**Background**

Contractors and councils mow road banks, dams and orchard terraces that are too steep for a ride-on mower. Crews walk them with strimmers, and people slip. They need a remote-controlled tracked slope mower that works while the operator stands on safe ground. The operators own the machines, keep them for years and repair them in their own workshops. Crews carry petrol; there is no mains power on site.

**Goals**

- Cutting width 800 mm.
- Cutting height set by remote control, at least from 30 to 100 mm.
- Work across, and drive up and down, banks of up to 45 degrees.
- At least 3.5 km/h on the level.
- Two hours of mowing on one filling of fuel.
- Control from 100 m away.
- The machine stays where it is on the bank when it is stopped, loses its signal or loses power.
- Wear parts are changed with hand tools.

**Constraints**

- About 400 machines a year.
- At most 1,400 mm long, 1,300 mm wide and 750 mm high, to fit the crews' trailers.
- At most 280 kg, for their loading ramps.
- Blade tips no faster than 96.5 m/s, the limit in mower safety standards. Stones thrown forward or backward must be caught.
- A stop button on the machine stops travel and cutter.
- The front must take the snow blade that the fleets already own. Its bracket has seven holes for M8: four in an upright face, 50 and 253 mm either side of the middle and 19 mm below the bracket's seat; three in the seat, at the middle and 200 mm either side, 20 mm behind the upright face. The seat lies about 320 mm above the ground.
- Wet grass, dust and rain; stored outdoors.
- Purchase price below 9,000 euros.

## Design

**What a 45-degree bank asks for**

I plan with 267 kg, ready to mow. On 45 degrees the machine pulls downhill with 267 × 9.81 × sin 45° = 1,852 N. The tracks must deliver that when climbing, and the brakes must hold it with the power gone. The centre of mass must stay low and between the tracks.

**An 800 mm cutter between the tracks**

A cutter ahead of the tracks would allow a narrow machine. But the tracks alone are 1,115 mm long, and 800 mm more gives about 1,915 mm against the 1,400 allowed. So the deck hangs between them. It is 822 mm wide, between side plates 856 mm apart, and tracks 148 mm wide bring the machine to 1,170 mm.

The deck also has to pass under the track drives. I therefore raise each sprocket to 343 mm above the ground and run the track as a triangle over it and two idlers. The reducer then sits above the deck.

The batteries sit far back, so the rear idlers do too, 496 mm behind the crankshaft. At 375 mm the centre of mass would be only 252 mm ahead of them, and the machine would tip nose up at about 40 degrees. As built it is 361 mm ahead of them, and 361 / 287 puts tipping at about 51 degrees. I pay with a longer track of 42 links, harder turning and 72 degrees of wrap on the sprocket instead of 93.

**Petrol for the blades, electricity for the tracks**

Hydrostatic drives would suit the load, but their oil power comes straight from the engine just when thick grass needs it, and their hoses can leak on a bank. I choose a generator, a 48 V battery and two electric motors: when the engine bogs, the generator sheds its load and the battery drives the tracks.

The price settles the details. Four sealed lead-acid blocks cost far less than a lithium pack, and worm reducers less than planetary ones. I pay with 24 kg of batteries and about 30% loss in the worms.

**Cutter on the crankshaft**

The 452 cc engine can give 9.2 kW. At 3,600 rpm an 800 mm cutter would run at 151 m/s, so it needs either a reducing belt with its own spindle or a slower engine. I govern the engine to 2,200 rpm and put the cutter on its shaft: 2π × 0.4 × 2,200 / 60 = 92.2 m/s. That leaves 24 N m × 230 rad/s = 5.5 kW, and saves a spindle, its bearings and a belt.

Two hardened 42CrMo4 blades swing on bushes, so they fold back from a stone. One bolt and nut release each. A belt with pulleys of 140 and 90 mm turns the generator at about 3,420 rpm. It is wound to give its 56 V from 3,100 rpm.

Chains close the deck's front and rear. The rear curtain hangs 83 mm behind the blade circle. Swung inward to the upper face of the blade tips, 94 mm below its bar, a 120 mm chain reaches at most 75 mm.

**Lifting deck and engine together**

A fixed engine over a moving deck needs a drive that follows the whole height range. Instead the engine rides on the deck, and I lift about 80 kg. Four bell cranks of 8 mm plate carry it level. Two actuators push the front pair, which a 25 mm tube joins, and M10 rods pull the rear pair.

On the level the worst place is the top, where the arms reach out 164 mm and the actuators act 72 mm from the pivot: 785 N × 164 / 72 / 2 = 890 N each, against 1,500 N. At the bottom it is about 480 N, but nose down on a 45-degree bank it rises to 785 × 167 / 69 / 2 = 950 N. A stroke of 54 mm gives cuts from 25 to 120 mm, and at 6 mm/s takes 9 s. Self-locking screws hold the height.

**Track drives that pull and hold**

Motors of 3.2 N m would give the two tracks 1,560 N continuously, 16% less than the bank's 1,852 N, and a long climb would overload them. I use motors of 5 N m, each 28 mm longer, 1.5 kg heavier and dearer. The driver holds each to 4.5 N m, at 30 A, and to 9.5 for short times. Through 40:1 at 70% that is 126 and 265 N m. On a pitch radius of 115 mm, one track pulls about 1,096 N continuously and 2,310 N at peak. At 3,700 rpm the machine runs 4.0 km/h.

A worm of this efficiency runs back once it turns, so it can't be the brake. Each motor has a spring-applied brake of 4 N m, or 160 N m at the sprocket. The 45-degree bank asks for 1,852 × 0.115 / 2 = 106 N m.

The sprocket overhangs the reducer's hub by 90 mm. At peak pull, before track tension, the 25 mm shaft bends with 208 N m, or 136 MPa; with 265 N m of torque that makes about 200 MPa. The two keyways stop short of that section. I use quenched and tempered 42CrMo4, which at this diameter yields at 750 MPa or more. Fatigue at the hub's edge, with track tension added, has still to be worked out. From the track's pull alone, the outer of the reducer's two output bearings sees 2,310 × 181 / 70 = 6.0 kN for moments, and 2.8 kN at rated pull.

**Frame and wheels for 400 a year**

Press dies don't pay at this volume, so the frame is laser-cut plate, folded sheet and sawn tube, MIG-welded and powder coated. The side plates are 4 mm S355; rails of 30 × 50 × 2.5 tube stiffen them. Laser work asks for flat blanks, and the folds for one common radius in each piece.

The wheels and sprockets repeat enough to pay for patterns: 3,200 and 800 a year. They are sand-cast in ductile iron with 2 degrees of draft, and only treads, hubs and seats are machined. All eight wheels are alike and run on two sealed 6204 bearings each.

The front cross member carries the snow blade's seven M8 threads. In summer a bumper uses them.

**Electrics in a closed box**

A box of 1.5 mm steel behind the tank holds batteries, drivers and relays. Two fans draw air through it. The steel would shut in the radio, so the antenna stands on the roof, inside the plastic base of a beacon.

The stop button opens the contactor's coil, the drivers' enable lead and the ignition relay: the brakes set and the engine stops. The brakes also set when the drivers lose power.

Every lead to motors, lifts and engine ends in a keyed plug. The engine loom, generator cable and fuel hose have loops, since the deck moves 71 mm forward and 75 mm down from a 100 mm cut to the lowest one.

The tank holds 607 × 65 × 183 mm, or 7.2 litres. It has an outlet at each end, and their hoses meet in a low tee, so the lower outlet feeds the engine on a bank of either hand. Across 45 degrees this works until about 1.4 litres are left.

**Assembly, and the fleet's workshop**

Wheels and drives go on the coated frame first. The finished deck is raised from below and pinned. The track is laid over slack idlers, the sprocket is lifted into it, and the shaft is pushed through from outside; a track change reverses this. Box, tank and bumper follow. Eight screws open the box's rear, and the batteries slide out on a drawer once their clamp and leads are off. Pins with R-clips free the deck.

**Check against the brief**

- Cutting width 800 mm: met.
- Cutting height: met, 25 to 120 mm against 30 to 100. There is no position feedback; the operator judges the height by eye.
- Banks of 45 degrees, across: met on tipping. With the centre of mass estimated 287 mm high, the machine tips at about 60 degrees. Grip and the engine's oil supply at this angle are to be tested.
- Driving up 45 degrees, nose first: met on tipping, at about 51 degrees, and on pull, 2 × 1,096 = 2,190 N continuously against 1,852 N. The 340 N left allow a rolling resistance of 0.18 of the load on the tracks, which is to be measured. At full speed each worm then turns 0.3 × 3.8 N m × 387 rad/s = 0.44 kW into heat; how long the reducers bear it is to be tested. Grip, the engine's oil supply nose up and nose down, and whether the track jumps with so few sprocket teeth in mesh, are to be tested. Backing down is a weak spot. At 45 degrees a stop of 6.94 × (361 / 287 − 1) = 1.8 m/s² tips the machine, and the brakes can give (2,780 − 1,852) / 267 = 3.5 m/s² or more with the worms' friction, if the lugs grip; whether they do is to be tested. Until then it must come down nose first, and nothing on the machine enforces that: it needs a tilt sensor that bars backing down steep banks, to be worked out before release. Driving down nose first, it tips only at about 60 degrees, or at 45 in a stop of 6.94 × (530 / 287 − 1) = 5.9 m/s²; grip and the hardest stop are to be tested.
- Speed: not shown yet. 4.0 km/h needs 3,700 rpm and 3.5 km/h needs 3,240, but the motor's 1,500 W at 5 N m are 2,865 rpm, or 3.1 km/h. The load on the level is lighter; what speed the motors then reach on 48 V must be confirmed by their maker and measured.
- Two hours of mowing: to be tested. At full load, 5.5 kW at about 0.35 kg per kWh is 2.6 litres an hour. That would give 2.8 hours on the level, and 2.2 across a 45-degree bank, where 1.4 litres stay in the tank.
- Control from 100 m: to be tested.
- Holding on the bank: the brakes suffice by calculation, 160 against 106 N m a side; grip is to be tested. Parked nose up, the tipping limit of 51 degrees applies. Stopping on a lost signal rests on the receiver's fail-safe and is to be tested.
- Hand tools: met for blades, belt, chain curtains, whole wheels and tracks, which nuts and bolts release, and by calculation for wheel bearings and crank bushes. These are pressed in, so I supply a drift to knock them out, past the loose spacer between the bearings, and an M10 hand screw to draw new ones in. At the tight end of its fit, 0.033 mm, a bearing's seat grips with about 12 MPa: 12 × π × 47 × 14 × 0.15 = 3.7 kN, or 0.2 × 3.7 × 10 = 7 N m on the screw. The bushes ask for less. Both tools are to be tried on the bearings' tight seats.
- Size: met, about 1,245 mm long at the lowest cut, where the deck's front lip comes just past the bumper, 1,170 wide and 660 high, against 1,400, 1,300 and 750.
- Mass: 267 kg planned, still under 280; to be weighed. A sum of estimated pieces gives 257 dry; a full tank adds 7.2 × 0.75 = 5.4 kg, and I allow 5 for oil and leads.
- Tip speed: 92.2 m/s at 2,200 rpm, to be tested. That is the highest speed without load, set and sealed on each machine. At 2,300 rpm only 4 rpm would be left under the limit, and no governor holds within that. Now 104 rpm are left for its overshoot and drift, which are to be measured; if they need more, the setting drops further, and each 100 rpm costs 0.25 kW. The generator sheds its load below 2,000 rpm. That leaves 200 rpm for the governor's droop under load, also to be measured: with more droop, or a lower setting, ordinary mowing would drain the battery, unless this speed drops as well and the generator is wound for it.
- Thrown stones: to be tested.
- Stop button: missed for the cutter. The button stops travel and engine, but the cutter has no clutch and runs down with the engine. That time is to be tested. The engine needs a flywheel brake that the button sets, at some extra cost. Its torque, its place under the shroud and a spring that sets it when the power fails have to be worked out with the engine's maker.
- Snow blade: met, all seven threads are in place, with the seat at 322 mm: four at 50 and 253 mm either side, 19 mm below it, and three at the middle and 200 mm either side, 20 mm behind the face.
- Rain and dust: to be tested.
- Price: not costed; parts and labour have to be added up against the 9,000 euros before release. Lead-acid blocks, worm reducers, the direct cutter and welded sheet serve it.

**Not yet fit for a 45-degree bank**

The model that follows has no flywheel brake and no tilt sensor yet. That holds up its release, and so do the trials on the bank.

design.py (build123d, millimetres) builds the pieces and their assembly, and ends with product, the parts list, where each made piece names the folder of its shop programs. Its other words: bodies: what moves as one, the first standing still; joins: how the copies of a body hold; joints: a tree, each at 0 in the pose drawn; stops: copies that meet at the end of a range; loops: pins that close a linkage; couples: gears, screws, belts and cables; rolls: how it runs on the floor; cables: drawn only; order: each copy with the way it comes from, and how far; show: about six seconds of the product at work; along: threaded on before the wire is fixed; yearly: how many are made in a year; spec: the ratings, loads, sizes and flows of such a product; drives: what moves each axis; tools: tool points with their payload. Part 1 of 5:

FILE: design.py
"""Radio-controlled tracked slope mower: 800 mm cut, petrol engine, generator and two electric track drives."""

import math

from build123d import *

# The front is toward -y and the machine's left toward +x. Places are given for the left side.

SIDES = (1, -1)
HANDS = ("left", "right")
X, Y, Z = Vector(1, 0, 0), Vector(0, 1, 0), Vector(0, 0, 1)
UP = (Align.CENTER, Align.CENTER, Align.MIN)
DOWN = (Align.CENTER, Align.CENTER, Align.MAX)
LENGTH, WIDTH, HEIGHT = 1240, 1170, 660
CLEAR = {3: 3.4, 4: 4.5, 5: 5.5, 6: 6.6, 8: 9, 10: 11, 12: 13, 16: 17}  # clearance holes
EDGE_BREAK = 0.3  # on cut edges that a hand meets, where the piece is too large to tumble

# Frame
FRAME_TOP = 322
SIDE_X, SIDE_T = 428, 4  # inner face and thickness of the side plates
SIDE_OUT = SIDE_X + SIDE_T
SIDE_FOOT = 100
SIDE_WINDOWS = [(-120, 207), (82, 207)]
SIDE_WINDOW = (160, 110, 30)
ACCESS_D = 24  # to the deck pins and rod bolts
NUT_ACCESS_D = 40  # for a socket on the rollers' inner nuts
SIDE_TAIL = (520, 368)
RAIL = (30, 50, 2.5)  # width, height, wall
RAIL_FRONT, RAIL_REAR = -479, 195
RAIL_Z = FRAME_TOP - RAIL[1] / 2
CROSS = (40, 50, 3)
CROSS_Y = RAIL_FRONT - CROSS[0] / 2
CROSS_FACE = RAIL_FRONT - CROSS[0]
CAP_T = 2
CROSS_HALF = SIDE_OUT - CAP_T
IMPLEMENT_FRONT, IMPLEMENT_TOP, IMPLEMENT_Z = (-253, -50, 50, 253), (-200, 0, 200), 303  # M8 bolts that hold the bumper, or a snow blade
RIVET_NUT_HOLE, RIVET_NUT_HEAD = 11, 14  # countersunk
GUSSET, GUSSET_TOP = 22, 317
REAR = (40, 40, 2)
REAR_Z = 295
BUMPER = (20, 40, 2.5)
BUMPER_Y, BUMPER_Z = -LENGTH / 2 + BUMPER[0] / 2, 302
BUMPER_HALF, WING, WING_TURN, TIP, TIP_TURN, TIP_CUT = 431, 86, 25, 142, 50, 40
SADDLE_T, SADDLE_HALF, SADDLE_LEG, STAY_T, STAY_H = 4, 307, 38, 6, 30
SADDLE_FACE = CROSS_FACE - SADDLE_T
HOOP = (20, 20, 1.5)
HOOP_Y, HOOP_Z, HOOP_HALF, HOOP_TURN, HOOP_FOOT = 214, 650, 336, 62, 64  # stands higher than the motors
HOOP_LEG = (SIDE_X - HOOP[0] / 2 - HOOP_HALF) / math.cos(math.radians(HOOP_TURN))
DUCT_L = 90
DUCTS = [(90, 362, 34), (-60, 334, 10)]  # front end and slope of the tubes that guard the actuator's lead
FENDER_T, FENDER_SLOPE, FENDER_REAR = 3, 21, (372, 538)
FENDER_W, FENDER_STRAIGHT, FENDER_L, FENDER_TIP, FENDER_R = 132, 290, 548, 8, 332

# Running gear
TRACK_W, TRACK_PITCH, TRACK_LINKS = 148, 60, 42
TRACK_X = (WIDTH - TRACK_W) / 2
TRACK_CORD, TRACK_T, LUG_H = 6, 14, 13  # inner face to the steel cords, carcass, tread
LUG_X, HORN_X, HORN_H, TRACK_HOLE = 46, 22, 22, (18, 28)
SIPES, SIPE_W, SEAM_X = (-20, 0, 20), 1.5, 15
WHEEL_R, WHEEL_RIM, WHEEL_RIM_R, WHEEL_WEB, WHEEL_HUB_R = 85, 26, 75, 8, 31
WHEEL_HOLES, WHEEL_HOLE_D, WHEEL_HOLE_R = 6, 26, 53
WHEEL_Z = WHEEL_R + TRACK_T + LUG_H
FRONT_IDLER, REAR_IDLER = -395, 496  # the rear one far enough back for a climb of 45 degrees
WHEEL_Y = [FRONT_IDLER, -110, 175, REAR_IDLER]  # two road rollers; the rear one leaves room to lift the sprocket into the track
IDLERS = [(FRONT_IDLER, 1), (REAR_IDLER, -1)]  # place, and the way that slackens the track
BEARING = (20, 47, 14)  # 6204
WHEEL_SEAT, WHEEL_SHOULDER_D = BEARING[1] - 0.02, 41  # N7, for bearings with C3 play
SPACER_L, SPACER_D, SPACER_BORE = 15, 26, 20.25
WHEEL_HUB = SPACER_L + 2 * BEARING[2]
BEAM_T, BEAM_TOP, BEAM_FOOT, BEAM_OVER, BEAM_WINDOW = 4, 152, 84, 34, (166, 32)
BEAM_HALF = WHEEL_HUB / 2 + SPACER_L + BEAM_T
AXLE_D, AXLE_HOLE, AXLE_SEAT, AXLE_THREAD = 19.98, 20.3, 2 * BEAM_HALF - 1, 16
IDLER_END, ROLLER_END, AXLE_RELIEF = 33, 22, 4  # threaded ends
AXLE_HEXAGON, AXLE_PILOT = (8, 8), (8.2, 11)  # size and depth: a key holds the axle while either nut is turned
SLACKEN, TIGHTEN = 35, 10  # tension travel
BLOCK_T, BLOCK_R = 15, 22
TENSION_LUG, TENSION_AT, TENSION_OFF, TENSION_BOLT = (24, 36, 10), 75, 12, 80
BRACKET_Y, BRACKET_T, BRACKET_TOP = (-205, -10, 240), 8, (255, 295)  # the front one ends under the track, the rear one under a reducer bolt
DRIVE_Y, DRIVE_Z = 277, 343
TEETH, TOOTH_H, TOOTH_ROOT, TOOTH_TIP = 12, 12, 23, 10
SPROCKET_R = TEETH * TRACK_PITCH / (2 * math.pi) - TRACK_CORD
SPROCKET_W, SPROCKET_RIM_R, SPROCKET_WEB, SPROCKET_HUB, SPROCKET_HUB_R = 16, 92, 9, 75, 23  # the rim is as deep as it is wide, and so feeds the teeth in the mould
SPROCKET_HOLES, SPROCKET_HOLE_D, SPROCKET_HOLE_R = 6, 46, 62
DRAFT = 2
TRACK_LOOP = [(REAR_IDLER, WHEEL_Z, WHEEL_R), (DRIVE_Y, DRIVE_Z, SPROCKET_R), (FRONT_IDLER, WHEEL_Z, WHEEL_R)]

# Track drives: NMRV 063 worm reducer, 110 frame servo motor
REDUCER_X, REDUCER_RATIO, WORM_Y = 365, 40, 63
REDUCER_FACE, REDUCER_HUB, REDUCER_SPIGOT, REDUCER_PCD, REDUCER_TOP = 53, 56, 80, 95, 110
REDUCER_BOLTS = [(a * REDUCER_PCD / 2 / math.sqrt(2), b * REDUCER_PCD / 2 / math.sqrt(2)) for a in SIDES for b in SIDES]
PAD_T, PAD_X = SIDE_X - REDUCER_X - REDUCER_FACE, REDUCER_X + REDUCER_FACE
SHAFT_D, SHAFT_FIT, SHAFT_TAP = 25, 0.03, 24
SLEEVE_D, SLEEVE_BORE = 38, 25.1
SLEEVE_L = TRACK_X - SPROCKET_HUB / 2 - REDUCER_X - REDUCER_HUB
SHAFT_IN, SHAFT_OUT = 2 * REDUCER_HUB, SLEEVE_L + SPROCKET_HUB - 1.5  # short, so that the outer bolt clamps sprocket, sleeve and hub
DRIVE_KEY = (8, 7, 90, 4)  # DIN 6885: width, height, length, depth in the shaft
DRIVE_KEYS = (-REDUCER_HUB, SHAFT_OUT - 3 - DRIVE_KEY[2] / 2)
MOTOR_W, MOTOR_H, MOTOR_FLANGE, MOTOR_BOLT, MOTOR_SHAFT = 110, 175, 12, 46, 19
MOTOR_Y, MOTOR_Z = DRIVE_Y + WORM_Y, DRIVE_Z + REDUCER_TOP
MOTOR_BOLTS = [(a * MOTOR_BOLT, b * MOTOR_BOLT) for a in SIDES for b in SIDES]
MOTOR_END_SCREWS = [(a * 36.5, b * 36.5) for a in SIDES for b in SIDES]
MOTOR_BOX, MOTOR_BOX_UP, MOTOR_OUTLET_X, MOTOR_OUTLET_UP = (64, 20, 24), 29, 20, 7  # terminal box, with two outlets underneath

# Deck lift: four bell cranks; arms are (y, z) from the pivot
PIVOT_Y, PIVOT_Z = (-423, 62), 308
ROD_ARM, TUBE_ARM, DECK_ARM, CHEEK_FOOT = (-5, 76), (-33, 110), (156, -76), (-14, 38)
CRANK_T, CRANK_BOSS, CRANK_EYE, TUBE_EYE, PIN_EYE = 8, 22, 16, 20, 14
BUSH = (12, 14, 9, 20, 1)  # bore, outside, length, flange, wall
SHIM = (12.1, 18, 2)  # four rings of 0.5; moved between a crank's gap and the clip, they take up 2 a side of welding tolerance
CRANK_PLAY, ROD_END_W, FORK_W = 0.5, 14, 16
CRANK_GAP = BUSH[4] + CRANK_PLAY + SHIM[2]
CRANK_OUT = SIDE_X - RAIL[0] - CRANK_GAP
CRANK_IN = CRANK_OUT - CRANK_T
CHEEK_T, LEVER_HOLE = 6, 10.4
CHEEK_X = (CRANK_IN - FORK_W - CHEEK_T, 435)
WEB_T, WEB_W, WEB_AT = 4, 18, (-16, 50)
WEB_L = (CRANK_IN - CHEEK_X[0] - CHEEK_T, CHEEK_X[1] - CRANK_OUT)
TIE_TUBE, TIE_WALL, TIE_HALF, TIE_HOLE = 25, 2.5, 447, 25.3
ROD_D, ROD_THREAD, ROD_END_H, ROD_IN = 10, 30, 43, 16
ROD_X = CRANK_IN - ROD_END_W / 2
ROD_L = PIVOT_Y[1] - PIVOT_Y[0] - 2 * (ROD_END_H - ROD_IN)
ACTUATOR_X, ACTUATOR_EYE, ACTUATOR_LUG_T, ACTUATOR_W = 417.5, (-176, 350), 6, 20
ACTUATOR_LUG_X = ACTUATOR_X - ACTUATOR_W / 2 - 0.5 - ACTUATOR_LUG_T
LEVER_PIN = (PIVOT_Y[0] + ROD_ARM[0], PIVOT_Z + ROD_ARM[1])
ROD_PINS = [(y + ROD_ARM[0], PIVOT_Z + ROD_ARM[1]) for y in PIVOT_Y]
ACTUATOR_L = math.dist(ACTUATOR_EYE, LEVER_PIN)
CUT_NOW, CUT_RANGE = 100, (25, 120)
PIN_HEAD, PIN_PLAY, PIN_TAIL, CLIP_D, CLIP_HOLE = 3, 0.05, 6, 2.5, 3
PIN_HOLE = {10: 10.2, 12: 12.2}
WASHER = {10: (10.5, 20, 2), 12: (13, 24, 2.5), 16: (17, 30, 3)}

# Deck and cutter
DECK_T, DECK_TOP, DECK_HALF, DECK_FRONT, DECK_REAR, LIP = 3, 212, 411, -521, 486, (29, 27)  # both curtains hang beyond a chain's reach of the blades
DECK_UNDER = DECK_TOP - DECK_T
SKIRT_T, SKIRT_Z = 3, CUT_NOW - 5
SKIRT_X = DECK_HALF - SKIRT_T
RIB, RIB_Y = (40, 20, 2), 135
DECK_LUG_T = 8
DECK_LUG_X = CRANK_IN - CRANK_GAP - DECK_LUG_T
DECK_PIN_Y, DECK_PIN_Z = [y + DECK_ARM[0] for y in PIVOT_Y], PIVOT_Z + DECK_ARM[1]
BAR_D, BAR_Z, BAR_Y, BAR_TAP = 14, 199, (DECK_FRONT + 12, DECK_REAR - 12), 20
CHAINS, CHAIN_STEP, CHAIN_WIRE, CHAIN_PITCH, CHAIN_W, CHAIN_LINKS = 29, 27.3, 4, 30, 16, 4
ENGINE_BOLTS = [(a * 90, b * 90) for a in SIDES for b in SIDES]  # on a 254 circle
CRANKSHAFT_D, CRANKSHAFT_SHOULDER, CRANKSHAFT_END, CRANKSHAFT_THREAD = 25.4, 196, 132, 11.11  # 1 inch, 7/16-20
ENGINE_KEY = (6.35, 6.35, 56, 3.2)
BELT_Z, BELT = 178, (12.7, 9, 2.8, 38)  # section XPA in an SPA groove: width, height, pitch line under the top, angle
PULLEY_D, PULLEY_W, PULLEY_HUB, PULLEY_GROOVE = (140, 90), 20, (48, 30), 13.8
PULLEY_Z = CRANKSHAFT_SHOULDER - PULLEY_HUB[1]
GENERATOR_Y, GENERATOR_D, GENERATOR_H, GENERATOR_SHAFT = 283, 160, 110, 19
GENERATOR_BOLTS = [(a * 46, b * 46) for a in SIDES for b in SIDES]
GENERATOR_KEY, GENERATOR_BEARINGS = (6, 6, 20, 3.5), (4, 88)
GENERATOR_OUTLET = (95, 0, 104)
PLINTH_T, PLINTH_H, PLINTH_HALF, PLINTH_FOOT, PLINTH_Y = 3, 22, 143, 176, (190, 370)
BELT_OFF, BELT_ON = 14, 10  # the plinth's travel to slacken and to tighten the belt
PLINTH_BOLTS = [(a * 162, y) for a in SIDES for y in (220, 340)]
JACK_X, JACK_Y, JACK_BOLT = PLINTH_HALF - PLINTH_T / 2, 162, 50  # two screws push the plinth's walls back
BACK_T, BACK_Y, BACK_W, BACK_SCREWS = 2, 382, 24, [(88, 397), (-88, 397)]
GUARD_T, GUARD_HALF, GUARD_FOOT, GUARD_Z, GUARD_Y = 2, 79, 102, 161, (-79, 348)
GUARD_STUDS, STUD_D, STUD_L = [(a * 92, y) for a in SIDES for y in (0, 250)], 6, 16
GENERATOR_SLOT = 36  # for the generator's shaft in the deck, and its end bolt in the guard
HUB_D, HUB_FLANGE, HUB_BOLTS, HUB_Z = 50, (110, 12), [(40, 0), (0, 40), (-40, 0), (0, -40)], 126
CARRIER_T, CARRIER_R, CARRIER_END, BLADE_AT = 8, 58, 30, 235
HUB_PILOT = (36, CARRIER_T + 0.5)  # stands proud of the carrier, so that the cutter's washer bears on the hub
CARRIER_Z = HUB_Z - CARRIER_T
CUT_R, BLADE_T, BLADE_W, BLADE_BENDS, BLADE_BEND_R, BLADE_BEVEL, BLADE_EDGE = 400, 5, 60, (38, 78), 20, 30, 88
BLADE_Z, BLADE_LAND = CARRIER_Z - 0.3 - BLADE_T, 0.4
BLADE_BUSH = (20, BLADE_T + 0.6, 34, 3)  # journal, its length, flange, its thickness
END_WASHER, PULLEY_WASHER, CUTTER_WASHER = (CLEAR[10], 36, 6), (CLEAR[8], 30, 4), (12, 50, 6)  # hole, outside, thickness

# Control box and tank
BOX_T, BOX_FRONT, BOX_FLOOR, BOX_TOP, BOX_RIDGE, BOX_EAVE, BOX_RIM = 1.5, 450, 294, 567, 548, 495, 16
COVER_T, GASKET_T, GASKET_FREE = 1.5, 2, 3
BOX_REAR = LENGTH / 2 - COVER_T - GASKET_T
BOX_SHIM, BOX_SHIMS = (30, 48, 1), 3  # between box and side plate, as many as the gap takes
BOX_OUT = SIDE_X - BOX_SHIMS * BOX_SHIM[2]
BOX_HALF = BOX_OUT - BOX_T
BOX_IN, BOX_BED = BOX_FRONT + BOX_T, BOX_FLOOR + BOX_T
COVER_SCREWS = [(x, z) for z in (BOX_FLOOR + 9, BOX_EAVE - 9) for x in (-369, -123, 123, 369)]
TUB_NUTS, CRADLE_NUTS, TOP_NUTS = COVER_SCREWS[0:4:3], COVER_SCREWS[1:3], COVER_SCREWS[4:]
CLINCH_HOLE, STANDOFF_D = 6.4, {3: 4.2, 4: 7.1}
MOUNT_X, MOUNT_W, MOUNT_T, MOUNT_Z = 288, 44, 4, (333, 356)
TANK_EAR, TANK_EAR_AT = (60, 30), (321, 465)  # behind the motors
BOX_BOLTS = [(s * x, z) for x, z in [*[(MOUNT_X, z) for z in MOUNT_Z], TANK_EAR_AT] for s in SIDES]
SEAL_T = 1  # bonded seals under the bolts that pass the box's walls
BOX_SIDE_BOLT = (495, 340)
EARTH_STUDS = [(s * 408, 598) for s in SIDES]
FAN_AT, FAN_W, FAN_T, FAN_FLANGE, FAN_BORE, FAN_HUB, FAN_PITCH = (545, 437), 120, 25, 4, 116, 42, 105  # in both ends
FAN_SCREWS = [(a * FAN_PITCH / 2, b * FAN_PITCH / 2) for a in SIDES for b in SIDES]
LOUVRE_W, LOUVRE_T, LOUVRE_SEAT = 125, 8, 3
PANEL_WAY = Vector(0, BOX_RIDGE - BOX_REAR, BOX_TOP - BOX_EAVE).normalized()
PANEL = Plane((0, (BOX_RIDGE + BOX_REAR) / 2, (BOX_TOP + BOX_EAVE) / 2), -X, PANEL_WAY.cross(X))
STOP_X, GREEN_X, RED_X, METER_X, PANEL_HOLE, METER_CUT = 344, (34, -202), -84, -315, 22.3, (56, 24)
BEACON_X, BEACON_Y, BEACON_D, BEACON_BASE, BEACON_WIRE = 357, 500, 106, 32, 16
GROMMET_LIP, GROMMET_T = 2.5, 2
SWITCH_X = (STOP_X, *GREEN_X, RED_X)
RUBBER_FREE, RUBBER_T = 1, 0.8  # gaskets under switches, meter and beacons, free and squeezed
BEACON_FLANGE, BEACON_EAR = 4, 13
BEACON_ROOM = (96, 29)  # the hollow of its plastic base
ANTENNA_AT, ANTENNA, ANTENNA_STUD = (BEACON_X - 30, BEACON_Y), (18, 25), (10, 10)  # on top of the steel box, under the left beacon's base
BEACON_SCREWS = [(60 * math.cos(math.radians(a)), 60 * math.sin(math.radians(a))) for a in (180, 42, -42)]
BEACON_FEET = [(s * (BEACON_X + u), BEACON_Y + v) for s in SIDES for u, v in BEACON_SCREWS]
CONNECTOR = {13: (17, 6), 21: (27, 10), 29: (36, 16)}  # thread: spanner of the nut and width of the coupling ring, cable
SOCKET_NUT, SOCKET_OUT, SOCKET_IN, COUPLING = 5, 14, 9, (6, 18)  # from the wall's outer face
LOOM_AT, POWER_AT, ENCODER_AT, LIFT_AT, CHARGE_AT = (232, 350), (330, 535), (378, 535), (408, 535), (565, 335)
SOCKETS = {29: [LOOM_AT], 21: [POWER_AT], 13: [ENCODER_AT, LIFT_AT]}
BATTERY, BATTERY_PLAY = (181, 76, 167), 0.5  # 12 V 20 Ah block
BATTERY_PAD, BATTERY_GAP = (60, 12, 10), 7  # foam between the blocks and behind them takes up their tolerance of 2
CRADLE_T, CRADLE_LIP = 1.5, 18
BATTERY_Y, BATTERY_Z = BOX_REAR - CRADLE_T - BATTERY_GAP - BATTERY[1] - BATTERY_PLAY / 2, BOX_BED + CRADLE_T
CRADLE_HALF, CRADLE_FRONT = BATTERY_GAP / 2 + BATTERY[0] + BATTERY_PLAY + CRADLE_T, BATTERY_Y - BATTERY[1] - 1.5 * BATTERY_PLAY - CRADLE_T
BATTERY_TOP = BATTERY_Z + BATTERY[2]
CLAMP, CLAMP_X = (410, 30, 8), 192
TRAY_T, TRAY_X, TRAY_Z, TRAY_OFF, TRAY_HOLE = 5, (200, 409), (314, 475), 12, 30
TRAY_FACE = BOX_FRONT + TRAY_OFF + TRAY_T
TRAY_SCREWS = [(x, z) for x in (TRAY_X[0] + 10, TRAY_X[1] - 10) for z in (TRAY_Z[0] + 9, TRAY_Z[1] - 9)]
EAR_T = 3  # mounting ears of the bought electrics
DRIVER_AT, DRIVER_HOLES = (312, 428), [(a * 72, b * 24) for a in SIDES for b in SIDES]
DRIVER_PORTS, PORT_H = {"signal": -48, "minus": -24, "plus": 0, "motor": 24, "encoder": 48}, 6
CONTACTOR_AT, CONTACTOR_HOLES = (355, 355), [(-28, 0), (28, 0)]
FUSE_AT, GENERATOR_FUSE_AT, FUSE_HOLES = (300, 355), (269, 348), [(0, -28), (0, 28)]
RECEIVER_AT, RECEIVER_HOLES = (214, 420), FUSE_HOLES  # the starter's fuse has this place on the right
BOARD, BOARD_AT, BOARD_OFF = (124, 68, 1.6), (326, 358), 12
BOARD_HOLES = [(a * (BOARD[0] / 2 - 4.5), b * (BOARD[1] / 2 - 4.5)) for a in SIDES for b in SIDES]
PLUGS = {"supply": (-46, 26), "left lift": (-32, 26), "right lift": (-18, 26), "engine": (1, 26), "left beacon": (21, 26), "right beacon": (33, 26), "contactor": (45, 26),
         "receiver": (-42, -27), "left driver": (-24, -27), "right driver": (-9, -27), "stop": (5, -27), "start": (18, -27), "engine off": (31, -27), "beacons on": (44, -27),
         "left fan": (35, -11), "right fan": (47, -11)}
ACROSS, LENGTHWISE = [(-40, 0), (40, 0)], [(0, -24), (0, 24)]  # tapped holes under the units on the box's floor
FLOOR_UNITS = {"regulator": ((320, 576), ACROSS), "converter": ((-320, 576), ACROSS), "equaliser": ((-308, 509), ACROSS), "shunt": ((226, 576), LENGTHWISE), "fuses": ((-226, 576), LENGTHWISE)}
FLOOR_SCREWS = [(x + u, y + v) for (x, y), holes in FLOOR_UNITS.values() for u, v in holes]
TANK_T, TANK_HALF, TANK_Y, TANK_Z = 1.5, 305, (379, 447), (378, 564)  # 7 litres
DIAMOND, DIAMOND_STEP, DIAMOND_Z, BEAD_W, BEAD_H, BEAD_GAP = (66, 48), 82, 462, 3, 2.5, 9
NECK_AT, NECK_D, NECK_BORE, NECK_H, NECK_THREAD = (278, 415), 42, 34, 28, 12
OUTLET_X, OUTLET_D, OUTLET_BORE, OUTLET_L, OUTLET_COLLAR = 265, 8, 4, 20, (16, 4)  # one at each end
BARB_D, BARB_L, HOSE_D, HOSE_L, HOSE_TOP = 9, 4, 13, 28, TANK_Z[0] - 5
HOSE_Y, TEE_Z, FEED_Z, TEE_ROOT = 398, 285, 323, 8  # the tee lies low, so that fuel from the lower outlet covers it on a bank
TAP_X, TAP_ROOT, TAP_PLUG, TAP_FACE, TAP_PEG, FILTER_D, FILTER_L, NIPPLE_L = 62, 12, 12, 9, 8, 24, 23, 12
FILTER_X = TAP_X + TAP_ROOT + HOSE_L
TIE_X, TIE_W, TIE_T = FILTER_X + FILTER_L / 2, 4.8, 1.3
TAB_T = 3


def at(origin, z=Z, x=None):
    """A place with its own z, and x if that matters."""
    return Location(Plane(origin, x_dir=x or (Y if abs(Vector(z).X) > 0.9 else X), z_dir=z))


def polar(length, angle):
    return Vector(length * math.cos(math.radians(angle)), length * math.sin(math.radians(angle)))


def tangents(circles):
    """The outward direction, in degrees, of each straight run round circles (u, v, r) that are listed anticlockwise."""
    return [math.degrees(math.atan2(d - b, c - a) - math.acos((r - q) / math.hypot(c - a, d - b))) for (a, b, r), (c, d, q) in zip(circles, circles[1:] + circles[:1])]


def hull(circles, grow=0):
    """The outline of a band drawn round the circles."""
    ways = tangents(circles)
    with BuildSketch() as outline:
        with BuildLine():
            for k, (u, v, r) in enumerate(circles):
                a, b, q = circles[k - 1]
                Line(Vector(a, b) + polar(q + grow, ways[k - 1]), Vector(u, v) + polar(r + grow, ways[k - 1]))
                CenterArc((u, v), r + grow, ways[k - 1], (ways[k] - ways[k - 1]) % 360)
        make_face()
    return outline.sketch


def outline(points):
    """A polygon; a third number rounds that corner."""
    turn = sum(a[0] * b[1] - a[1] * b[0] for a, b in zip(points, points[1:] + points[:1]))
    with BuildSketch() as shape:
        Polygon(*[p[:2] for p in (points if turn > 0 else points[::-1])], align=None)
        for p in points:
            if len(p) > 2 and p[2]:
                fillet(shape.vertices().sort_by_distance((*p[:2], 0))[0], p[2])
    return shape.sketch


def folded(points, t, r):
    """The section of a sheet whose middle follows the points, bent to the inside radius r."""
    line = [Vector(p) for p in points]
    runs = [(b - a).normalized() for a, b in zip(line, line[1:])]
    faces = []
    for side in SIDES:
        face = []
        for p, a, b in zip(line, runs[:1] + runs, runs + runs[-1:]):
            corner = p + Z.cross(a + b) * (side * t / 2 / (1 + a.dot(b)))
            turn = a.cross(b).Z * side
            face.append((corner.X, corner.Y, 0 if abs(turn) < 1e-9 else r if turn > 0 else r + t))
        faces.append(face)
    return outline(faces[0] + faces[1][::-1])


def brushed(blank, t):
    """A laser blank, t thick, with its outline and windows broken on both faces; round holes stay as cut."""
    with BuildPart() as piece:
        add(blank)
        normals = {}
        for face in piece.faces():
            for edge in face.edges():
                normals.setdefault(edge, []).append(face.normal_at(edge @ 0.5))
        square = [edge for edge, ways in normals.items() if abs(ways[0].dot(ways[-1])) < 0.01]
        chamfer([edge for edge in square if not edge.is_closed and abs(edge.length - t) > 0.01], EDGE_BREAK)
    return piece.part


def turned(points):
    """A solid of revolution about z from (radius, z) points."""
    with BuildPart() as piece:
        with BuildSketch(Plane.XZ):
            add(outline(points))
        revolve(axis=Axis.Z)
    return piece.part


def ring(bore, outside, width):
    return turned([(bore / 2, 0), (outside / 2, 0), (outside / 2, width), (bore / 2, width)])


def box_tube(section, length, start=0, end=0):
    """Rectangular tube along x, with its ends mitred across its width."""
    w, h, wall = section
    with BuildPart() as tube:
        with BuildSketch(Plane.YZ.offset(-w)):
            RectangleRounded(w, h, 2 * wall)
            RectangleRounded(w - 2 * wall, h - 2 * wall, wall, mode=Mode.SUBTRACT)
        extrude(amount=length + 2 * w)
        split(bisect_by=Plane((0, 0, 0), z_dir=polar(1, -start)))
        split(bisect_by=Plane((length, 0, 0), z_dir=polar(-1, -end)))
    return tube.part


def keyway(bore, key):
    """A bore with a hub's keyway toward +x."""
    with BuildSketch() as hole:
        Circle(bore / 2)
        Rectangle(keyway_reach(bore, key), key[0], align=(Align.MIN, Align.CENTER))
    return hole.sketch


def keyway_reach(bore, key):
    return bore / 2 - key[3] + key[1] + 0.3


def key_seat(d, key, z):
    """The plane of a keyway's floor on a shaft along z."""
    return Plane((d / 2 - key[3], 0, z), Z, X)


def fender_z(y):
    return FENDER_REAR[1] + (y - FENDER_REAR[0]) * math.tan(math.radians(FENDER_SLOPE))


# ---------------------------------------------------------------- frame

def make_side_rail():
    with BuildPart() as rail:
        add(box_tube(RAIL, RAIL_REAR - RAIL_FRONT))
        with Locations(*[at((y - RAIL_FRONT, 0, PIVOT_Z - RAIL_Z), Y) for y in PIVOT_Y]):
            Cylinder(PIN_HOLE[12] / 2, RAIL[0], mode=Mode.SUBTRACT)
    return rail.part


def make_cross_member():
    with BuildPart() as member:
        add(box_tube(CROSS, 2 * CROSS_HALF))
        chamfer([edge for end in member.faces().filter_by(Axis.X) for edge in end.outer_wire().edges()], EDGE_BREAK)
        with Locations(*[at((CROSS_HALF + x, -CROSS[0] / 2, IMPLEMENT_Z - RAIL_Z), -Y) for x in IMPLEMENT_FRONT], *[(CROSS_HALF + x, 0, CROSS[1] / 2) for x in IMPLEMENT_TOP]):
            CounterSinkHole(RIVET_NUT_HOLE / 2, RIVET_NUT_HEAD / 2, 2 * CROSS[2], 90)
    return member.part


def make_cross_cap():
    with BuildPart() as cap:
        with BuildSketch():
            RectangleRounded(CROSS[0] - 2, CROSS[1] - 2, 2 * CROSS[2] - 1)
        extrude(amount=CAP_T)
    return cap.part


def make_corner_gusset():
    with BuildPart() as gusset:
        with BuildSketch():
            add(outline([(0, 0), (GUSSET, 0), (GUSSET, 4), (4, GUSSET), (0, GUSSET)]))
        extrude(amount=SIDE_T)
    return gusset.part


def make_rail_cap():
    with BuildPart() as cap:
        with BuildSketch():
            RectangleRounded(*RAIL[:2], 2 * RAIL[2])
        extrude(amount=SIDE_T)
    return cap.part


def make_reducer_pad():
    """Carries the side rail on to the rear member, and takes the overhung sprocket's moment"""
    front, rear, top = RAIL_REAR + SIDE_T, BOX_FRONT - MOUNT_T - REAR[0], DRIVE_Z + 60
    with BuildPart() as pad:
        with BuildSketch(Plane.YZ):
            add(outline([(front, FRAME_TOP - RAIL[1]), (rear, REAR_Z - REAR[1] / 2), (rear, REAR_Z + REAR[1] / 2), (DRIVE_Y + 28, top, 40), (DRIVE_Y - 42, top, 40), (front, FRAME_TOP)]))
            with Locations((DRIVE_Y, DRIVE_Z)):
                Circle(REDUCER_SPIGOT / 2 + 0.2, mode=Mode.SUBTRACT)
                with Locations(*REDUCER_BOLTS):
                    Circle(CLEAR[8] / 2, mode=Mode.SUBTRACT)
        extrude(amount=PAD_T)
    return pad.part


def make_rear_member():
    return box_tube(REAR, 2 * SIDE_X)


def side_plate_blank():
    eye_y, eye_z = ACTUATOR_EYE
    under = FRAME_TOP - RAIL[1]
    with BuildPart() as plate:
        with BuildSketch(Plane.YZ):
            add(outline([
                (RAIL_FRONT, FRAME_TOP), (eye_y - 12, FRAME_TOP, 3), (eye_y - 12, eye_z + 13, 11), (eye_y + 13, eye_z + 13, 10), (eye_y + 26, fender_z(eye_y + 26), 5),
                (*FENDER_REAR, 3), (400, SIDE_TAIL[1], 30), (*SIDE_TAIL, 15), (SIDE_TAIL[0], BOX_FLOOR, 15), (450, 265, 30), (260, SIDE_FOOT, 30),  # tail and foot
                (-280, SIDE_FOOT, 30), (-390, under, 30), (RAIL_FRONT, under)]))
            with Locations(*[(y, PIVOT_Z) for y in PIVOT_Y]):
                Circle(PIN_HOLE[12] / 2, mode=Mode.SUBTRACT)
            with Locations(ACTUATOR_EYE):
                Circle(PIN_HOLE[10] / 2, mode=Mode.SUBTRACT)
            with Locations((DRIVE_Y, DRIVE_Z)):
                Circle(SLEEVE_D / 2 + 3, mode=Mode.SUBTRACT)
            with Locations(*[(y, SIDE_FOOT) for y in WHEEL_Y[1:-1]]):
                SlotCenterToCenter(2 * (WHEEL_Z - SIDE_FOOT), NUT_ACCESS_D, rotation=90, mode=Mode.SUBTRACT)
            with Locations(BOX_SIDE_BOLT, *[(DRIVE_Y + u, DRIVE_Z + v) for u, v in REDUCER_BOLTS]):
                Circle(CLEAR[8] / 2, mode=Mode.SUBTRACT)
            with Locations(ROD_PINS[1], *[(y, DECK_PIN_Z) for y in DECK_PIN_Y]):
                Circle(ACCESS_D / 2, mode=Mode.SUBTRACT)
            with Locations(*SIDE_WINDOWS):
                RectangleRounded(*SIDE_WINDOW, mode=Mode.SUBTRACT)
        extrude(amount=SIDE_T)
    return plate.part


def make_side_plate():
    return brushed(side_plate_blank(), SIDE_T)


def make_actuator_lug():
    rise = ACTUATOR_EYE[1] - FRAME_TOP
    with BuildPart() as lug:
        with BuildSketch(Plane.YZ):
            add(outline([(-12, -rise), (34, -rise), (34, 4 - rise), (10, 13, 10), (-12, 13, 11)]))
            Circle(PIN_HOLE[10] / 2, mode=Mode.SUBTRACT)
        extrude(amount=ACTUATOR_LUG_T)
    return lug.part


def make_box_mount():
    foot = REAR_Z + REAR[1] / 2
    with BuildPart() as mount:
        with BuildSketch(Plane.XZ):
            add(outline([(-MOUNT_W / 2, foot - 28), (MOUNT_W / 2, foot - 28), (MOUNT_W / 2, MOUNT_Z[1] + 15, 6), (-MOUNT_W / 2, MOUNT_Z[1] + 15, 6)]))
            with Locations(*[(0, z) for z in MOUNT_Z]):
                Circle(CLEAR[8] / 2, mode=Mode.SUBTRACT)
        extrude(amount=MOUNT_T)
    return mount.part


def make_bumper_bar():
    return box_tube(BUMPER, 2 * BUMPER_HALF, WING_TURN / 2, -WING_TURN / 2)


def make_bumper_wing():
    return box_tube(BUMPER, WING, WING_TURN / 2, -TIP_TURN / 2)


def make_bumper_tip():
    return box_tube(BUMPER, TIP, TIP_TURN / 2, TIP_CUT)


def make_bumper_cap():
    with BuildPart() as cap:
        with BuildSketch():
            RectangleRounded(BUMPER[1] - 1, BUMPER[0] / math.cos(math.radians(TIP_CUT)) - 1, 2 * BUMPER[2])
        extrude(amount=CAP_T)
    return cap.part


def bumper_saddle_blank():
    front, top = CROSS_FACE - SADDLE_T / 2, FRAME_TOP + SADDLE_T / 2
    with BuildPart() as saddle:
        with BuildSketch(Plane.YZ):
            add(folded([(front, FRAME_TOP - SADDLE_LEG), (front, top), (CROSS_FACE + SADDLE_LEG, top)], SADDLE_T, 1.25 * SADDLE_T))
        extrude(amount=SADDLE_HALF, both=True)
        with Locations(*[at((x, CROSS_FACE, IMPLEMENT_Z), -Y) for x in IMPLEMENT_FRONT], *[(x, CROSS_Y, FRAME_TOP) for x in IMPLEMENT_TOP]):
            Cylinder(CLEAR[8] / 2, SADDLE_T, align=UP, mode=Mode.SUBTRACT)
    return saddle.part


def make_bumper_saddle():
    return brushed(bumper_saddle_blank(), SADDLE_T)


def make_bumper_stay():
    with BuildPart() as stay:
        with BuildSketch(Plane.YZ):
            Rectangle(SADDLE_FACE - BUMPER_Y - BUMPER[0] / 2, STAY_H, align=(Align.MAX, Align.CENTER))
        extrude(amount=STAY_T)
    return stay.part


def make_hoop_bar():
    return box_tube(HOOP, 2 * HOOP_HALF, HOOP_TURN / 2, -HOOP_TURN / 2)


def make_hoop_leg():
    return box_tube(HOOP, HOOP_LEG, HOOP_TURN / 2, (HOOP_TURN - 90) / 2)


def make_hoop_foot():
    return box_tube(HOOP, HOOP_FOOT, (90 - HOOP_TURN) / 2)


def make_cable_duct():
    return box_tube(HOOP, DUCT_L)


def fender_blank():
    with BuildPart() as fender:
        with BuildSketch():
            with BuildLine():
                Polyline((FENDER_TIP, -FENDER_L), (0, -FENDER_L), (0, 0), (FENDER_W, 0), (FENDER_W, -FENDER_STRAIGHT))
                RadiusArc((FENDER_W, -FENDER_STRAIGHT), (FENDER_TIP, -FENDER_L), FENDER_R)
            make_face()
            fillet(vertices().sort_by_distance((FENDER_W, 0, 0))[0], 4)
        extrude(amount=FENDER_T / 2, both=True)
    return fender.part


def make_fender():
    return brushed(fender_blank(), FENDER_T)


# ---------------------------------------------------------------- running gear

def make_wheel_beam():
    """An inverted channel with windows for the wheels"""
    half, top = BEAM_HALF - BEAM_T / 2, BEAM_TOP - BEAM_T / 2
    front, rear = FRONT_IDLER - BEAM_OVER, REAR_IDLER + BEAM_OVER
    with BuildPart() as beam:
        with BuildSketch(Plane.XZ.offset(-rear)):
            add(folded([(-half, BEAM_FOOT), (-half, top), (half, top), (half, BEAM_FOOT)], BEAM_T, 1.25 * BEAM_T))
        extrude(amount=rear - front)
        with BuildSketch(Plane.YZ):
            add(outline([(front, BEAM_TOP + 1), (front, BEAM_FOOT, 20), (rear, BEAM_FOOT, 20), (rear, BEAM_TOP + 1)]))
            with Locations(*[(y, WHEEL_Z) for y in WHEEL_Y[1:-1]]):
                Circle(AXLE_HOLE / 2, mode=Mode.SUBTRACT)
            with Locations(*[(y + way * (SLACKEN - TIGHTEN) / 2, WHEEL_Z) for y, way in IDLERS]):
                SlotCenterToCenter(SLACKEN + TIGHTEN, AXLE_HOLE, mode=Mode.SUBTRACT)
        extrude(amount=BEAM_HALF + 1, both=True, mode=Mode.INTERSECT)
        with BuildSketch(Plane.XY.offset(BEAM_TOP)):
            with Locations(*[(0, y) for y in WHEEL_Y[1:-1]], *[(0, y + way * SLACKEN) for y, way in IDLERS]):
                RectangleRounded(BEAM_WINDOW[1], BEAM_WINDOW[0], 5)
        extrude(amount=-BEAM_T, mode=Mode.SUBTRACT)
    return beam.part


def beam_bracket(top):
    """Carries the beam out from the side plate, and ribs the plate up to the rail against side loads on a bank"""
    gap = TRACK_X - BEAM_HALF - SIDE_OUT
    with BuildPart() as bracket:
        with BuildSketch(Plane.XZ):
            add(outline([(0, SIDE_FOOT + 8), (gap, SIDE_FOOT + 8), (gap, BEAM_TOP, 4), (gap + 22, BEAM_TOP), (gap + 22, BEAM_TOP + 10, 4), (gap, BEAM_TOP + 35, 20), (gap, top - 48, 20), (10, top, 4), (0, top)]))
        extrude(amount=BRACKET_T / 2, both=True)
    return bracket.part


def make_front_bracket():
    return beam_bracket(BRACKET_TOP[0])


def make_beam_bracket():
    return beam_bracket(BRACKET_TOP[1])


def make_tension_lug():
    w, h, t = TENSION_LUG
    with BuildPart() as lug:
        with BuildSketch():
            add(outline([(-TENSION_OFF, -h / 2), (w - TENSION_OFF, -h / 2, 8), (w - TENSION_OFF, h / 2, 8), (-TENSION_OFF, h / 2)]))
            Circle(10 / 2, mode=Mode.SUBTRACT)  # M10
        extrude(amount=t)
    return lug.part


def make_tension_block():
    with BuildPart() as block:
        with BuildSketch():
            add(outline([(-BLOCK_R, -BLOCK_R, 12), (BLOCK_R, -BLOCK_R, 3), (BLOCK_R, BLOCK_R, 3), (-BLOCK_R, BLOCK_R, 12)]))
            Circle(CLEAR[AXLE_THREAD] / 2, mode=Mode.SUBTRACT)
        extrude(amount=BLOCK_T)
    return block.part


def cast_disc(hub_r, hub, web, rim_r, outer_r, rim, holes, hole_d, hole_r, crowned=False):
    """Hub, web and rim of a sand-cast wheel, parted in its middle plane."""
    lean = math.tan(math.radians(DRAFT))
    half = [(hub_r - lean * hub / 2, hub / 2), (hub_r, web / 2, 4), (rim_r, web / 2, 3), (rim_r + lean * rim, rim / 2), (outer_r, rim / 2)]
    with BuildPart() as disc:
        add(turned([(0, hub / 2), *half, *[(outer_r + lean * rim / 2, 0)] * crowned, *[(p[0], -p[1], *p[2:]) for p in half[::-1]], (0, -hub / 2)]))
        window = turned([(0, -web), (hole_d / 2 + lean * web, -web), (hole_d / 2, 0), (hole_d / 2 + lean * web, web), (0, web)])
        with PolarLocations(hole_r, holes, 180 / holes):
            add(window, mode=Mode.SUBTRACT)
    return disc.part


def wheel_blank(stock=0):
    return cast_disc(WHEEL_HUB_R, WHEEL_HUB + 2 * stock, WHEEL_WEB, WHEEL_RIM_R, WHEEL_R + stock, WHEEL_RIM, WHEEL_HOLES, WHEEL_HOLE_D, WHEEL_HOLE_R, stock > 0)


def make_wheel():
    seat, end = WHEEL_SEAT / 2, WHEEL_HUB / 2
    half = [(seat + 0.5, end), (seat, end - 0.5), (seat, SPACER_L / 2), (WHEEL_SHOULDER_D / 2, SPACER_L / 2)]
    with BuildPart() as wheel:
        add(wheel_blank())
        add(turned([(0, end), *half, *[(r, -z) for r, z in half[::-1]], (0, -end)]), mode=Mode.SUBTRACT)  # seats of two 6204
    return wheel.part


def sprocket_blank(stock=0):
    root = SPROCKET_R - 0.1
    with BuildPart() as rim:
        with BuildSketch():
            Circle(root)
            with PolarLocations(0, TEETH):
                add(outline([(root - 4, -TOOTH_ROOT / 2 - 2), (root + TOOTH_H, -TOOTH_TIP / 2), (root + TOOTH_H, TOOTH_TIP / 2), (root - 4, TOOTH_ROOT / 2 + 2)]))
        extrude(amount=SPROCKET_W / 2, taper=DRAFT)
        mirror(about=Plane.XY)
        Cylinder(SPROCKET_RIM_R + 4, SPROCKET_W, mode=Mode.SUBTRACT)
        add(cast_disc(SPROCKET_HUB_R, SPROCKET_HUB + 2 * stock, SPROCKET_WEB, SPROCKET_RIM_R, SPROCKET_RIM_R + 6, SPROCKET_W, SPROCKET_HOLES, SPROCKET_HOLE_D, SPROCKET_HOLE_R))
    return rim.part


def bore_chamfers(bore, low, high):
    """The lead-in at both mouths of a bore."""
    r = bore / 2
    return turned([(0, low), (r + 0.5, low), (r - 1, low + 1.5), (r - 1, high - 1.5), (r + 0.5, high), (0, high)])


def make_sprocket():
    with BuildPart() as sprocket:
        add(sprocket_blank())
        with BuildSketch():
            add(keyway(SHAFT_D, DRIVE_KEY))
        extrude(amount=SPROCKET_HUB, both=True, mode=Mode.SUBTRACT)
        add(bore_chamfers(SHAFT_D, -SPROCKET_HUB / 2, SPROCKET_HUB / 2), mode=Mode.SUBTRACT)
    return sprocket.part


def make_spacer():
    return ring(SPACER_BORE, SPACER_D, SPACER_L)


def axle(end):
    seat, r = AXLE_SEAT / 2, AXLE_THREAD / 2
    half = [(r - 1.5, seat + end), (r, seat + end - 1.5), (r, seat + AXLE_RELIEF), (r - 1.5, seat + AXLE_RELIEF), (r - 1.5, seat), (AXLE_D / 2 - 0.7, seat), (AXLE_D / 2, seat - 0.7)]
    with BuildPart() as piece:
        add(turned([(0, seat + end), *half, *[(a, -z) for a, z in half[::-1]], (0, -seat - end)]))
        with BuildSketch(Plane.XY.offset(-seat - end)):
            RegularPolygon(AXLE_HEXAGON[0] / 2, 6, major_radius=False)
        extrude(amount=AXLE_HEXAGON[1], mode=Mode.SUBTRACT)
        with Locations((0, 0, -seat - end)):
            Cylinder(AXLE_PILOT[0] / 2, AXLE_PILOT[1], align=UP, mode=Mode.SUBTRACT)
    return piece.part


def make_idler_axle():
    return axle(IDLER_END)


def make_roller_axle():
    return axle(ROLLER_END)


def make_drive_shaft():
    """From quenched and tempered bar, with no shoulder; z = 0 is the outer end of the reducer's hub."""
    r, end = (SHAFT_D - SHAFT_FIT) / 2, SHAFT_OUT
    with BuildPart() as shaft:
        add(turned([(0, -SHAFT_IN), (r - 1, -SHAFT_IN), (r, 1 - SHAFT_IN), (r, end - 1), (r - 1, end), (0, end)]))
        with Locations(at((0, 0, end)), at((0, 0, -SHAFT_IN), -Z)):
            Cylinder(10 / 2, SHAFT_TAP, align=DOWN, mode=Mode.SUBTRACT)  # M10
            Cylinder(8.5 / 2, SHAFT_TAP + 5, align=DOWN, mode=Mode.SUBTRACT)
        with BuildSketch(*[key_seat(SHAFT_D, DRIVE_KEY, z) for z in DRIVE_KEYS]):
            SlotOverall(DRIVE_KEY[2], DRIVE_KEY[0])
        extrude(amount=DRIVE_KEY[1], mode=Mode.SUBTRACT)
    return shaft.part


def make_shaft_sleeve():
    """Holds the sprocket off the reducer; the shaft's outer key reaches into it."""
    with BuildPart() as sleeve:
        Cylinder(SLEEVE_D / 2, SLEEVE_L, align=UP)
        with BuildSketch():
            add(keyway(SLEEVE_BORE, DRIVE_KEY))
        extrude(amount=SLEEVE_L, mode=Mode.SUBTRACT)
        add(bore_chamfers(SLEEVE_BORE, 0, SLEEVE_L), mode=Mode.SUBTRACT)
    return sleeve.part


def thick_washer(hole, outside, t):
    with BuildPart() as washer:
        with BuildSketch():
            Circle(outside / 2)
            Circle(hole / 2, mode=Mode.SUBTRACT)
        extrude(amount=t)
    return washer.part


def make_end_washer():
    return thick_washer(*END_WASHER)


# ---------------------------------------------------------------- deck lift

def bell_crank(upper, holes):
    with BuildPart() as crank:
        with BuildSketch(Plane.YZ):
            add(hull(upper))
            add(hull([(0, 0, CRANK_BOSS), (*DECK_ARM, CRANK_EYE)]))
            with Locations((0, 0), DECK_ARM):
                Circle(BUSH[1] / 2, mode=Mode.SUBTRACT)  # H7 for the bushes
            for spot, d in holes:
                with Locations(spot):
                    Circle(d / 2, mode=Mode.SUBTRACT)
            fillet(vertices().sort_by_distance((CRANK_BOSS, CRANK_BOSS / 2, 0))[0], 25)
        extrude(amount=CRANK_T)
    return crank.part


def make_front_crank():
    return bell_crank([(0, 0, CRANK_BOSS - 1), (*ROD_ARM, PIN_EYE), (*TUBE_ARM, TUBE_EYE)], [(ROD_ARM, LEVER_HOLE), (TUBE_ARM, TIE_HOLE)])


def make_rear_crank():
    return bell_crank([(0, 0, CRANK_BOSS - 1), (*ROD_ARM, PIN_EYE)], [(ROD_ARM, PIN_HOLE[10])])


def make_lever_cheek():
    with BuildPart() as cheek:
        with BuildSketch(Plane.YZ):
            add(hull([(*CHEEK_FOOT, 9), (*ROD_ARM, PIN_EYE), (*TUBE_ARM, TUBE_EYE)]))
            with Locations(ROD_ARM):
                Circle(LEVER_HOLE / 2, mode=Mode.SUBTRACT)
            with Locations(TUBE_ARM):
                Circle(TIE_HOLE / 2, mode=Mode.SUBTRACT)
        extrude(amount=CHEEK_T)
    return cheek.part


def lever_web(length):
    with BuildPart() as web:
        with BuildSketch():
            Rectangle(length, WEB_W)
        extrude(amount=WEB_T)
    return web.part


def make_inner_web():
    return lever_web(WEB_L[0])


def make_outer_web():
    return lever_web(WEB_L[1])


def make_tie_tube():
    return ring(TIE_TUBE - 2 * TIE_WALL, TIE_TUBE, 2 * TIE_HALF)


def make_tie_rod():
    """M10 at both ends."""
    with BuildPart() as rod:
        Cylinder(ROD_D / 2, ROD_L, align=UP)
    return rod.part


# Pins: diameter, x under the head, x of the last face that the clip holds
PINS = {
    "Pivot pin": (12, SIDE_OUT, CRANK_IN - 0.2 - SHIM[2] - WASHER[12][2]),
    "Deck pin": (12, CRANK_OUT + 0.2, DECK_LUG_X - SHIM[2] - WASHER[12][2]),
    "Actuator pin": (10, SIDE_OUT, ACTUATOR_LUG_X - WASHER[10][2]),
    "Lever pin": (10, CHEEK_X[1] + CHEEK_T, CHEEK_X[0] - WASHER[10][2]),
}


def clip_depth(name):
    d, head, last = PINS[name]
    return head - last + CLIP_HOLE / 2


def pin(name):
    r, hole = (PINS[name][0] - PIN_PLAY) / 2, clip_depth(name)
    head, end = PINS[name][0] / 2 + 3, -hole - PIN_TAIL
    with BuildPart() as piece:
        add(turned([(0, end), (r - 1, end), (r, end + 1), (r, 0), (head, 0), (head, PIN_HEAD), (0, PIN_HEAD)]))
        with Locations(at((0, 0, -hole), X)):
            Cylinder(CLIP_HOLE / 2, 2 * head, mode=Mode.SUBTRACT)
    return piece.part


def make_pivot_pin():
    return pin("Pivot pin")


def make_deck_pin():
    return pin("Deck pin")


def make_actuator_pin():
    return pin("Actuator pin")


def make_lever_pin():
    return pin("Lever pin")


# ---------------------------------------------------------------- deck and cutter

def deck_pan_blank():
    z = DECK_TOP - DECK_T / 2
    with BuildPart() as pan:
        with BuildSketch(Plane.YZ):
            add(folded([(DECK_FRONT - LIP[0], z - LIP[1]), (DECK_FRONT, z), (DECK_REAR, z), (DECK_REAR + LIP[0], z - LIP[1])], DECK_T, DECK_T))
        extrude(amount=DECK_HALF, both=True)
        with BuildSketch(Plane.XY.offset(DECK_TOP)):
            Circle(60 / 2)  # round the engine's pilot
            with Locations((0, GENERATOR_Y + (BELT_ON - BELT_OFF) / 2)):
                SlotCenterToCenter(BELT_OFF + BELT_ON, GENERATOR_SLOT, rotation=90)
            for spots, d in ((ENGINE_BOLTS, CLEAR[10]), (GUARD_STUDS, STUD_D), (BACK_SCREWS, CLEAR[5])):
                with Locations(*spots):
                    Circle(d / 2)
        extrude(amount=-DECK_T, mode=Mode.SUBTRACT)
        with Locations(*[(x, y, DECK_TOP) for x, y in PLINTH_BOLTS]):
            CounterSinkHole(RIVET_NUT_HOLE / 2, RIVET_NUT_HEAD / 2, 2 * DECK_T, 90)
    return pan.part


def make_deck_pan():
    return brushed(deck_pan_blank(), DECK_T)

def deck_skirt_blank():
    drop = 12 * LIP[1] / LIP[0]
    with BuildPart() as skirt:
        with BuildSketch(Plane.YZ):
            add(outline([(DECK_FRONT + 1, DECK_UNDER, 4), (DECK_FRONT - 11, DECK_UNDER - drop), (DECK_FRONT + 8, SKIRT_Z, 16), (DECK_REAR - 8, SKIRT_Z, 16), (DECK_REAR + 11, DECK_UNDER - drop), (DECK_REAR - 1, DECK_UNDER, 4)]))
            with Locations(*[(y, BAR_Z) for y in BAR_Y]):
                Circle(CLEAR[8] / 2, mode=Mode.SUBTRACT)
        extrude(amount=SKIRT_T)
    return skirt.part


def make_deck_skirt():
    return brushed(deck_skirt_blank(), SKIRT_T)


def make_deck_rib():
    return box_tube(RIB, 2 * SKIRT_X)


def make_deck_lug():
    rise = DECK_PIN_Z - DECK_TOP
    with BuildPart() as lug:
        with BuildSketch(Plane.YZ):
            add(outline([(-30, -rise), (30, -rise), (30, 5 - rise), (11, 16, 14), (-11, 16, 14), (-30, 5 - rise)]))
            Circle(PIN_HOLE[12] / 2, mode=Mode.SUBTRACT)
        extrude(amount=DECK_LUG_T)
    return lug.part


def make_chain_bar():
    with BuildPart() as bar:
        Cylinder(BAR_D / 2, 2 * SKIRT_X)
        with Locations(*[at((0, 0, s * SKIRT_X), s * Z) for s in SIDES]):
            Cylinder(8 / 2, BAR_TAP, align=DOWN, mode=Mode.SUBTRACT)  # M8
            Cylinder(6.8 / 2, BAR_TAP + 4, align=DOWN, mode=Mode.SUBTRACT)
    return bar.part


def hat(half, brim, foot, crown, t):
    """The section of the plinth and of the belt guard: foot and crown are heights of the sheet's middle."""
    wall = half - t / 2
    return folded([(-brim, foot), (-wall, foot), (-wall, crown), (wall, crown), (wall, foot), (brim, foot)], t, t)


def make_plinth():
    """Slides in its slots to tighten the generator's belt."""
    with BuildPart() as plinth:
        with BuildSketch(Plane.XZ.offset(-PLINTH_Y[1])):
            add(hat(PLINTH_HALF, PLINTH_FOOT, PLINTH_T / 2, PLINTH_H - PLINTH_T / 2, PLINTH_T))
        extrude(amount=PLINTH_Y[1] - PLINTH_Y[0])
        with BuildSketch():
            with Locations(*[(x, y + (BELT_OFF - BELT_ON) / 2) for x, y in PLINTH_BOLTS]):
                SlotCenterToCenter(BELT_OFF + BELT_ON, CLEAR[8], rotation=90)
            with Locations((0, GENERATOR_Y)):
                Circle(80.3 / 2)  # the generator's pilot
                with Locations(*GENERATOR_BOLTS):
                    Circle(CLEAR[8] / 2)
        extrude(amount=PLINTH_H, mode=Mode.SUBTRACT)
    return plinth.part


def make_plinth_back():
    with BuildPart() as back:
        with BuildSketch(Plane.YZ):
            add(folded([(BACK_Y + BACK_T / 2, PLINTH_H), (BACK_Y + BACK_T / 2, BACK_T / 2), (BACK_Y + BACK_W, BACK_T / 2)], BACK_T, BACK_T))
        extrude(amount=PLINTH_HALF, both=True)
        with Locations(*BACK_SCREWS):
            Cylinder(CLEAR[5] / 2, BACK_T, align=UP, mode=Mode.SUBTRACT)
    return back.part


def belt_guard_blank():
    """With its two ends, it shuts belt and pulleys off from the cutting chamber; z = 0 is the deck's underside"""
    floor, rib, bend = GUARD_Z - DECK_UNDER, RIB[0] / 2 + 2, 2 * GUARD_T + 1
    bolt = ENGINE_BOLTS[0][1] - 20
    with BuildPart() as guard:
        with BuildSketch(Plane.XZ.offset(-GUARD_Y[1])):
            add(hat(GUARD_HALF, GUARD_FOOT, -GUARD_T / 2, floor + GUARD_T / 2, GUARD_T))
        extrude(amount=GUARD_Y[1] - GUARD_Y[0])
        with BuildSketch(Plane.YZ):  # round the engine's rear bolts and the deck's rib
            add(outline([(bolt, 1), (bolt, -bend), (RIB_Y - rib, -bend), (RIB_Y - rib, -RIB[1] - 1, 2), (RIB_Y + rib, -RIB[1] - 1, 2), (RIB_Y + rib, 1)]))
        extrude(amount=GUARD_FOOT, both=True, mode=Mode.SUBTRACT)
        with BuildSketch():
            Circle(HUB_D / 2 + 2)
            with Locations((0, GENERATOR_Y + (BELT_ON - BELT_OFF) / 2)):  # the pulley covers it, and it drains the guard
                SlotCenterToCenter(BELT_OFF + BELT_ON, GENERATOR_SLOT, rotation=90)
            with Locations(*GUARD_STUDS):
                Circle(CLEAR[STUD_D] / 2)
        extrude(amount=floor, mode=Mode.SUBTRACT)
    return guard.part


def make_belt_guard():
    return brushed(belt_guard_blank(), GUARD_T)


def make_guard_end():
    half, floor = GUARD_HALF - GUARD_T, GUARD_Z + GUARD_T - DECK_UNDER
    with BuildPart() as end:
        with BuildSketch(Plane.XZ):
            add(outline([(-half, -0.5), (-half, floor, GUARD_T + 0.5), (half, floor, GUARD_T + 0.5), (half, -0.5)]))
        extrude(amount=GUARD_T)
    return end.part


def groove_lean(pitch_d):
    """The flanks enclose 34 degrees up to a pitch diameter of 118, and 38 above it."""
    return math.tan(math.radians((34 if pitch_d <= 118 else 38) / 2))


def pulley(pitch_d, bore, key):
    """An SPA groove to ISO 4183; the hub's lower face is z = 0."""
    (hub_d, hub), z, r = PULLEY_HUB, BELT_Z - PULLEY_Z, pitch_d / 2 + BELT[2]
    floor = BELT[0] / 2 - PULLEY_GROOVE * groove_lean(pitch_d)
    low, high = z - PULLEY_W / 2, z + PULLEY_W / 2
    with BuildPart() as piece:
        add(turned([(0, 0), (hub_d / 2, 0), (hub_d / 2, low), (r, low), (r, z - BELT[0] / 2), (r - PULLEY_GROOVE, z - floor), (r - PULLEY_GROOVE, z + floor), (r, z + BELT[0] / 2), (r, high), (hub_d / 2, high), (hub_d / 2, hub), (0, hub)]))
        with BuildSketch():
            add(keyway(bore, key))
        extrude(amount=hub, mode=Mode.SUBTRACT)
        add(bore_chamfers(bore, 0, hub), mode=Mode.SUBTRACT)
    return piece.part


def make_engine_pulley():
    return pulley(PULLEY_D[0], CRANKSHAFT_D, ENGINE_KEY)


def make_generator_pulley():
    return pulley(PULLEY_D[1], GENERATOR_SHAFT, GENERATOR_KEY)


def make_cutter_hub():
    (flange, thick), (pilot, deep), high = HUB_FLANGE, HUB_PILOT, PULLEY_Z - HUB_Z
    with BuildPart() as hub:
        add(turned([(0, -deep), (pilot / 2 - 0.7, -deep), (pilot / 2, 0.7 - deep), (pilot / 2, 0), (flange / 2, 0), (flange / 2, thick), (HUB_D / 2, thick, 2), (HUB_D / 2, high), (0, high)]))
        with BuildSketch():
            add(keyway(CRANKSHAFT_D, ENGINE_KEY))
            with Locations(*HUB_BOLTS):
                Circle(10 / 2)  # M10
        extrude(amount=high, both=True, mode=Mode.SUBTRACT)
        add(bore_chamfers(CRANKSHAFT_D, -deep, high), mode=Mode.SUBTRACT)
    return hub.part


def blade_carrier_blank():
    with BuildPart() as carrier:
        with BuildSketch():
            add(hull([(BLADE_AT, 0, CARRIER_END), (0, 0, CARRIER_R), (-BLADE_AT, 0, CARRIER_END), (0, 0, CARRIER_R)]))
            Circle(HUB_PILOT[0] / 2 + 0.15, mode=Mode.SUBTRACT)
            with Locations(*HUB_BOLTS):
                Circle(CLEAR[10] / 2, mode=Mode.SUBTRACT)
            with Locations((BLADE_AT, 0), (-BLADE_AT, 0)):
                Circle(PIN_HOLE[12] / 2, mode=Mode.SUBTRACT)
        extrude(amount=CARRIER_T)
    return carrier.part


def make_blade_carrier():
    return brushed(blade_carrier_blank(), CARRIER_T)
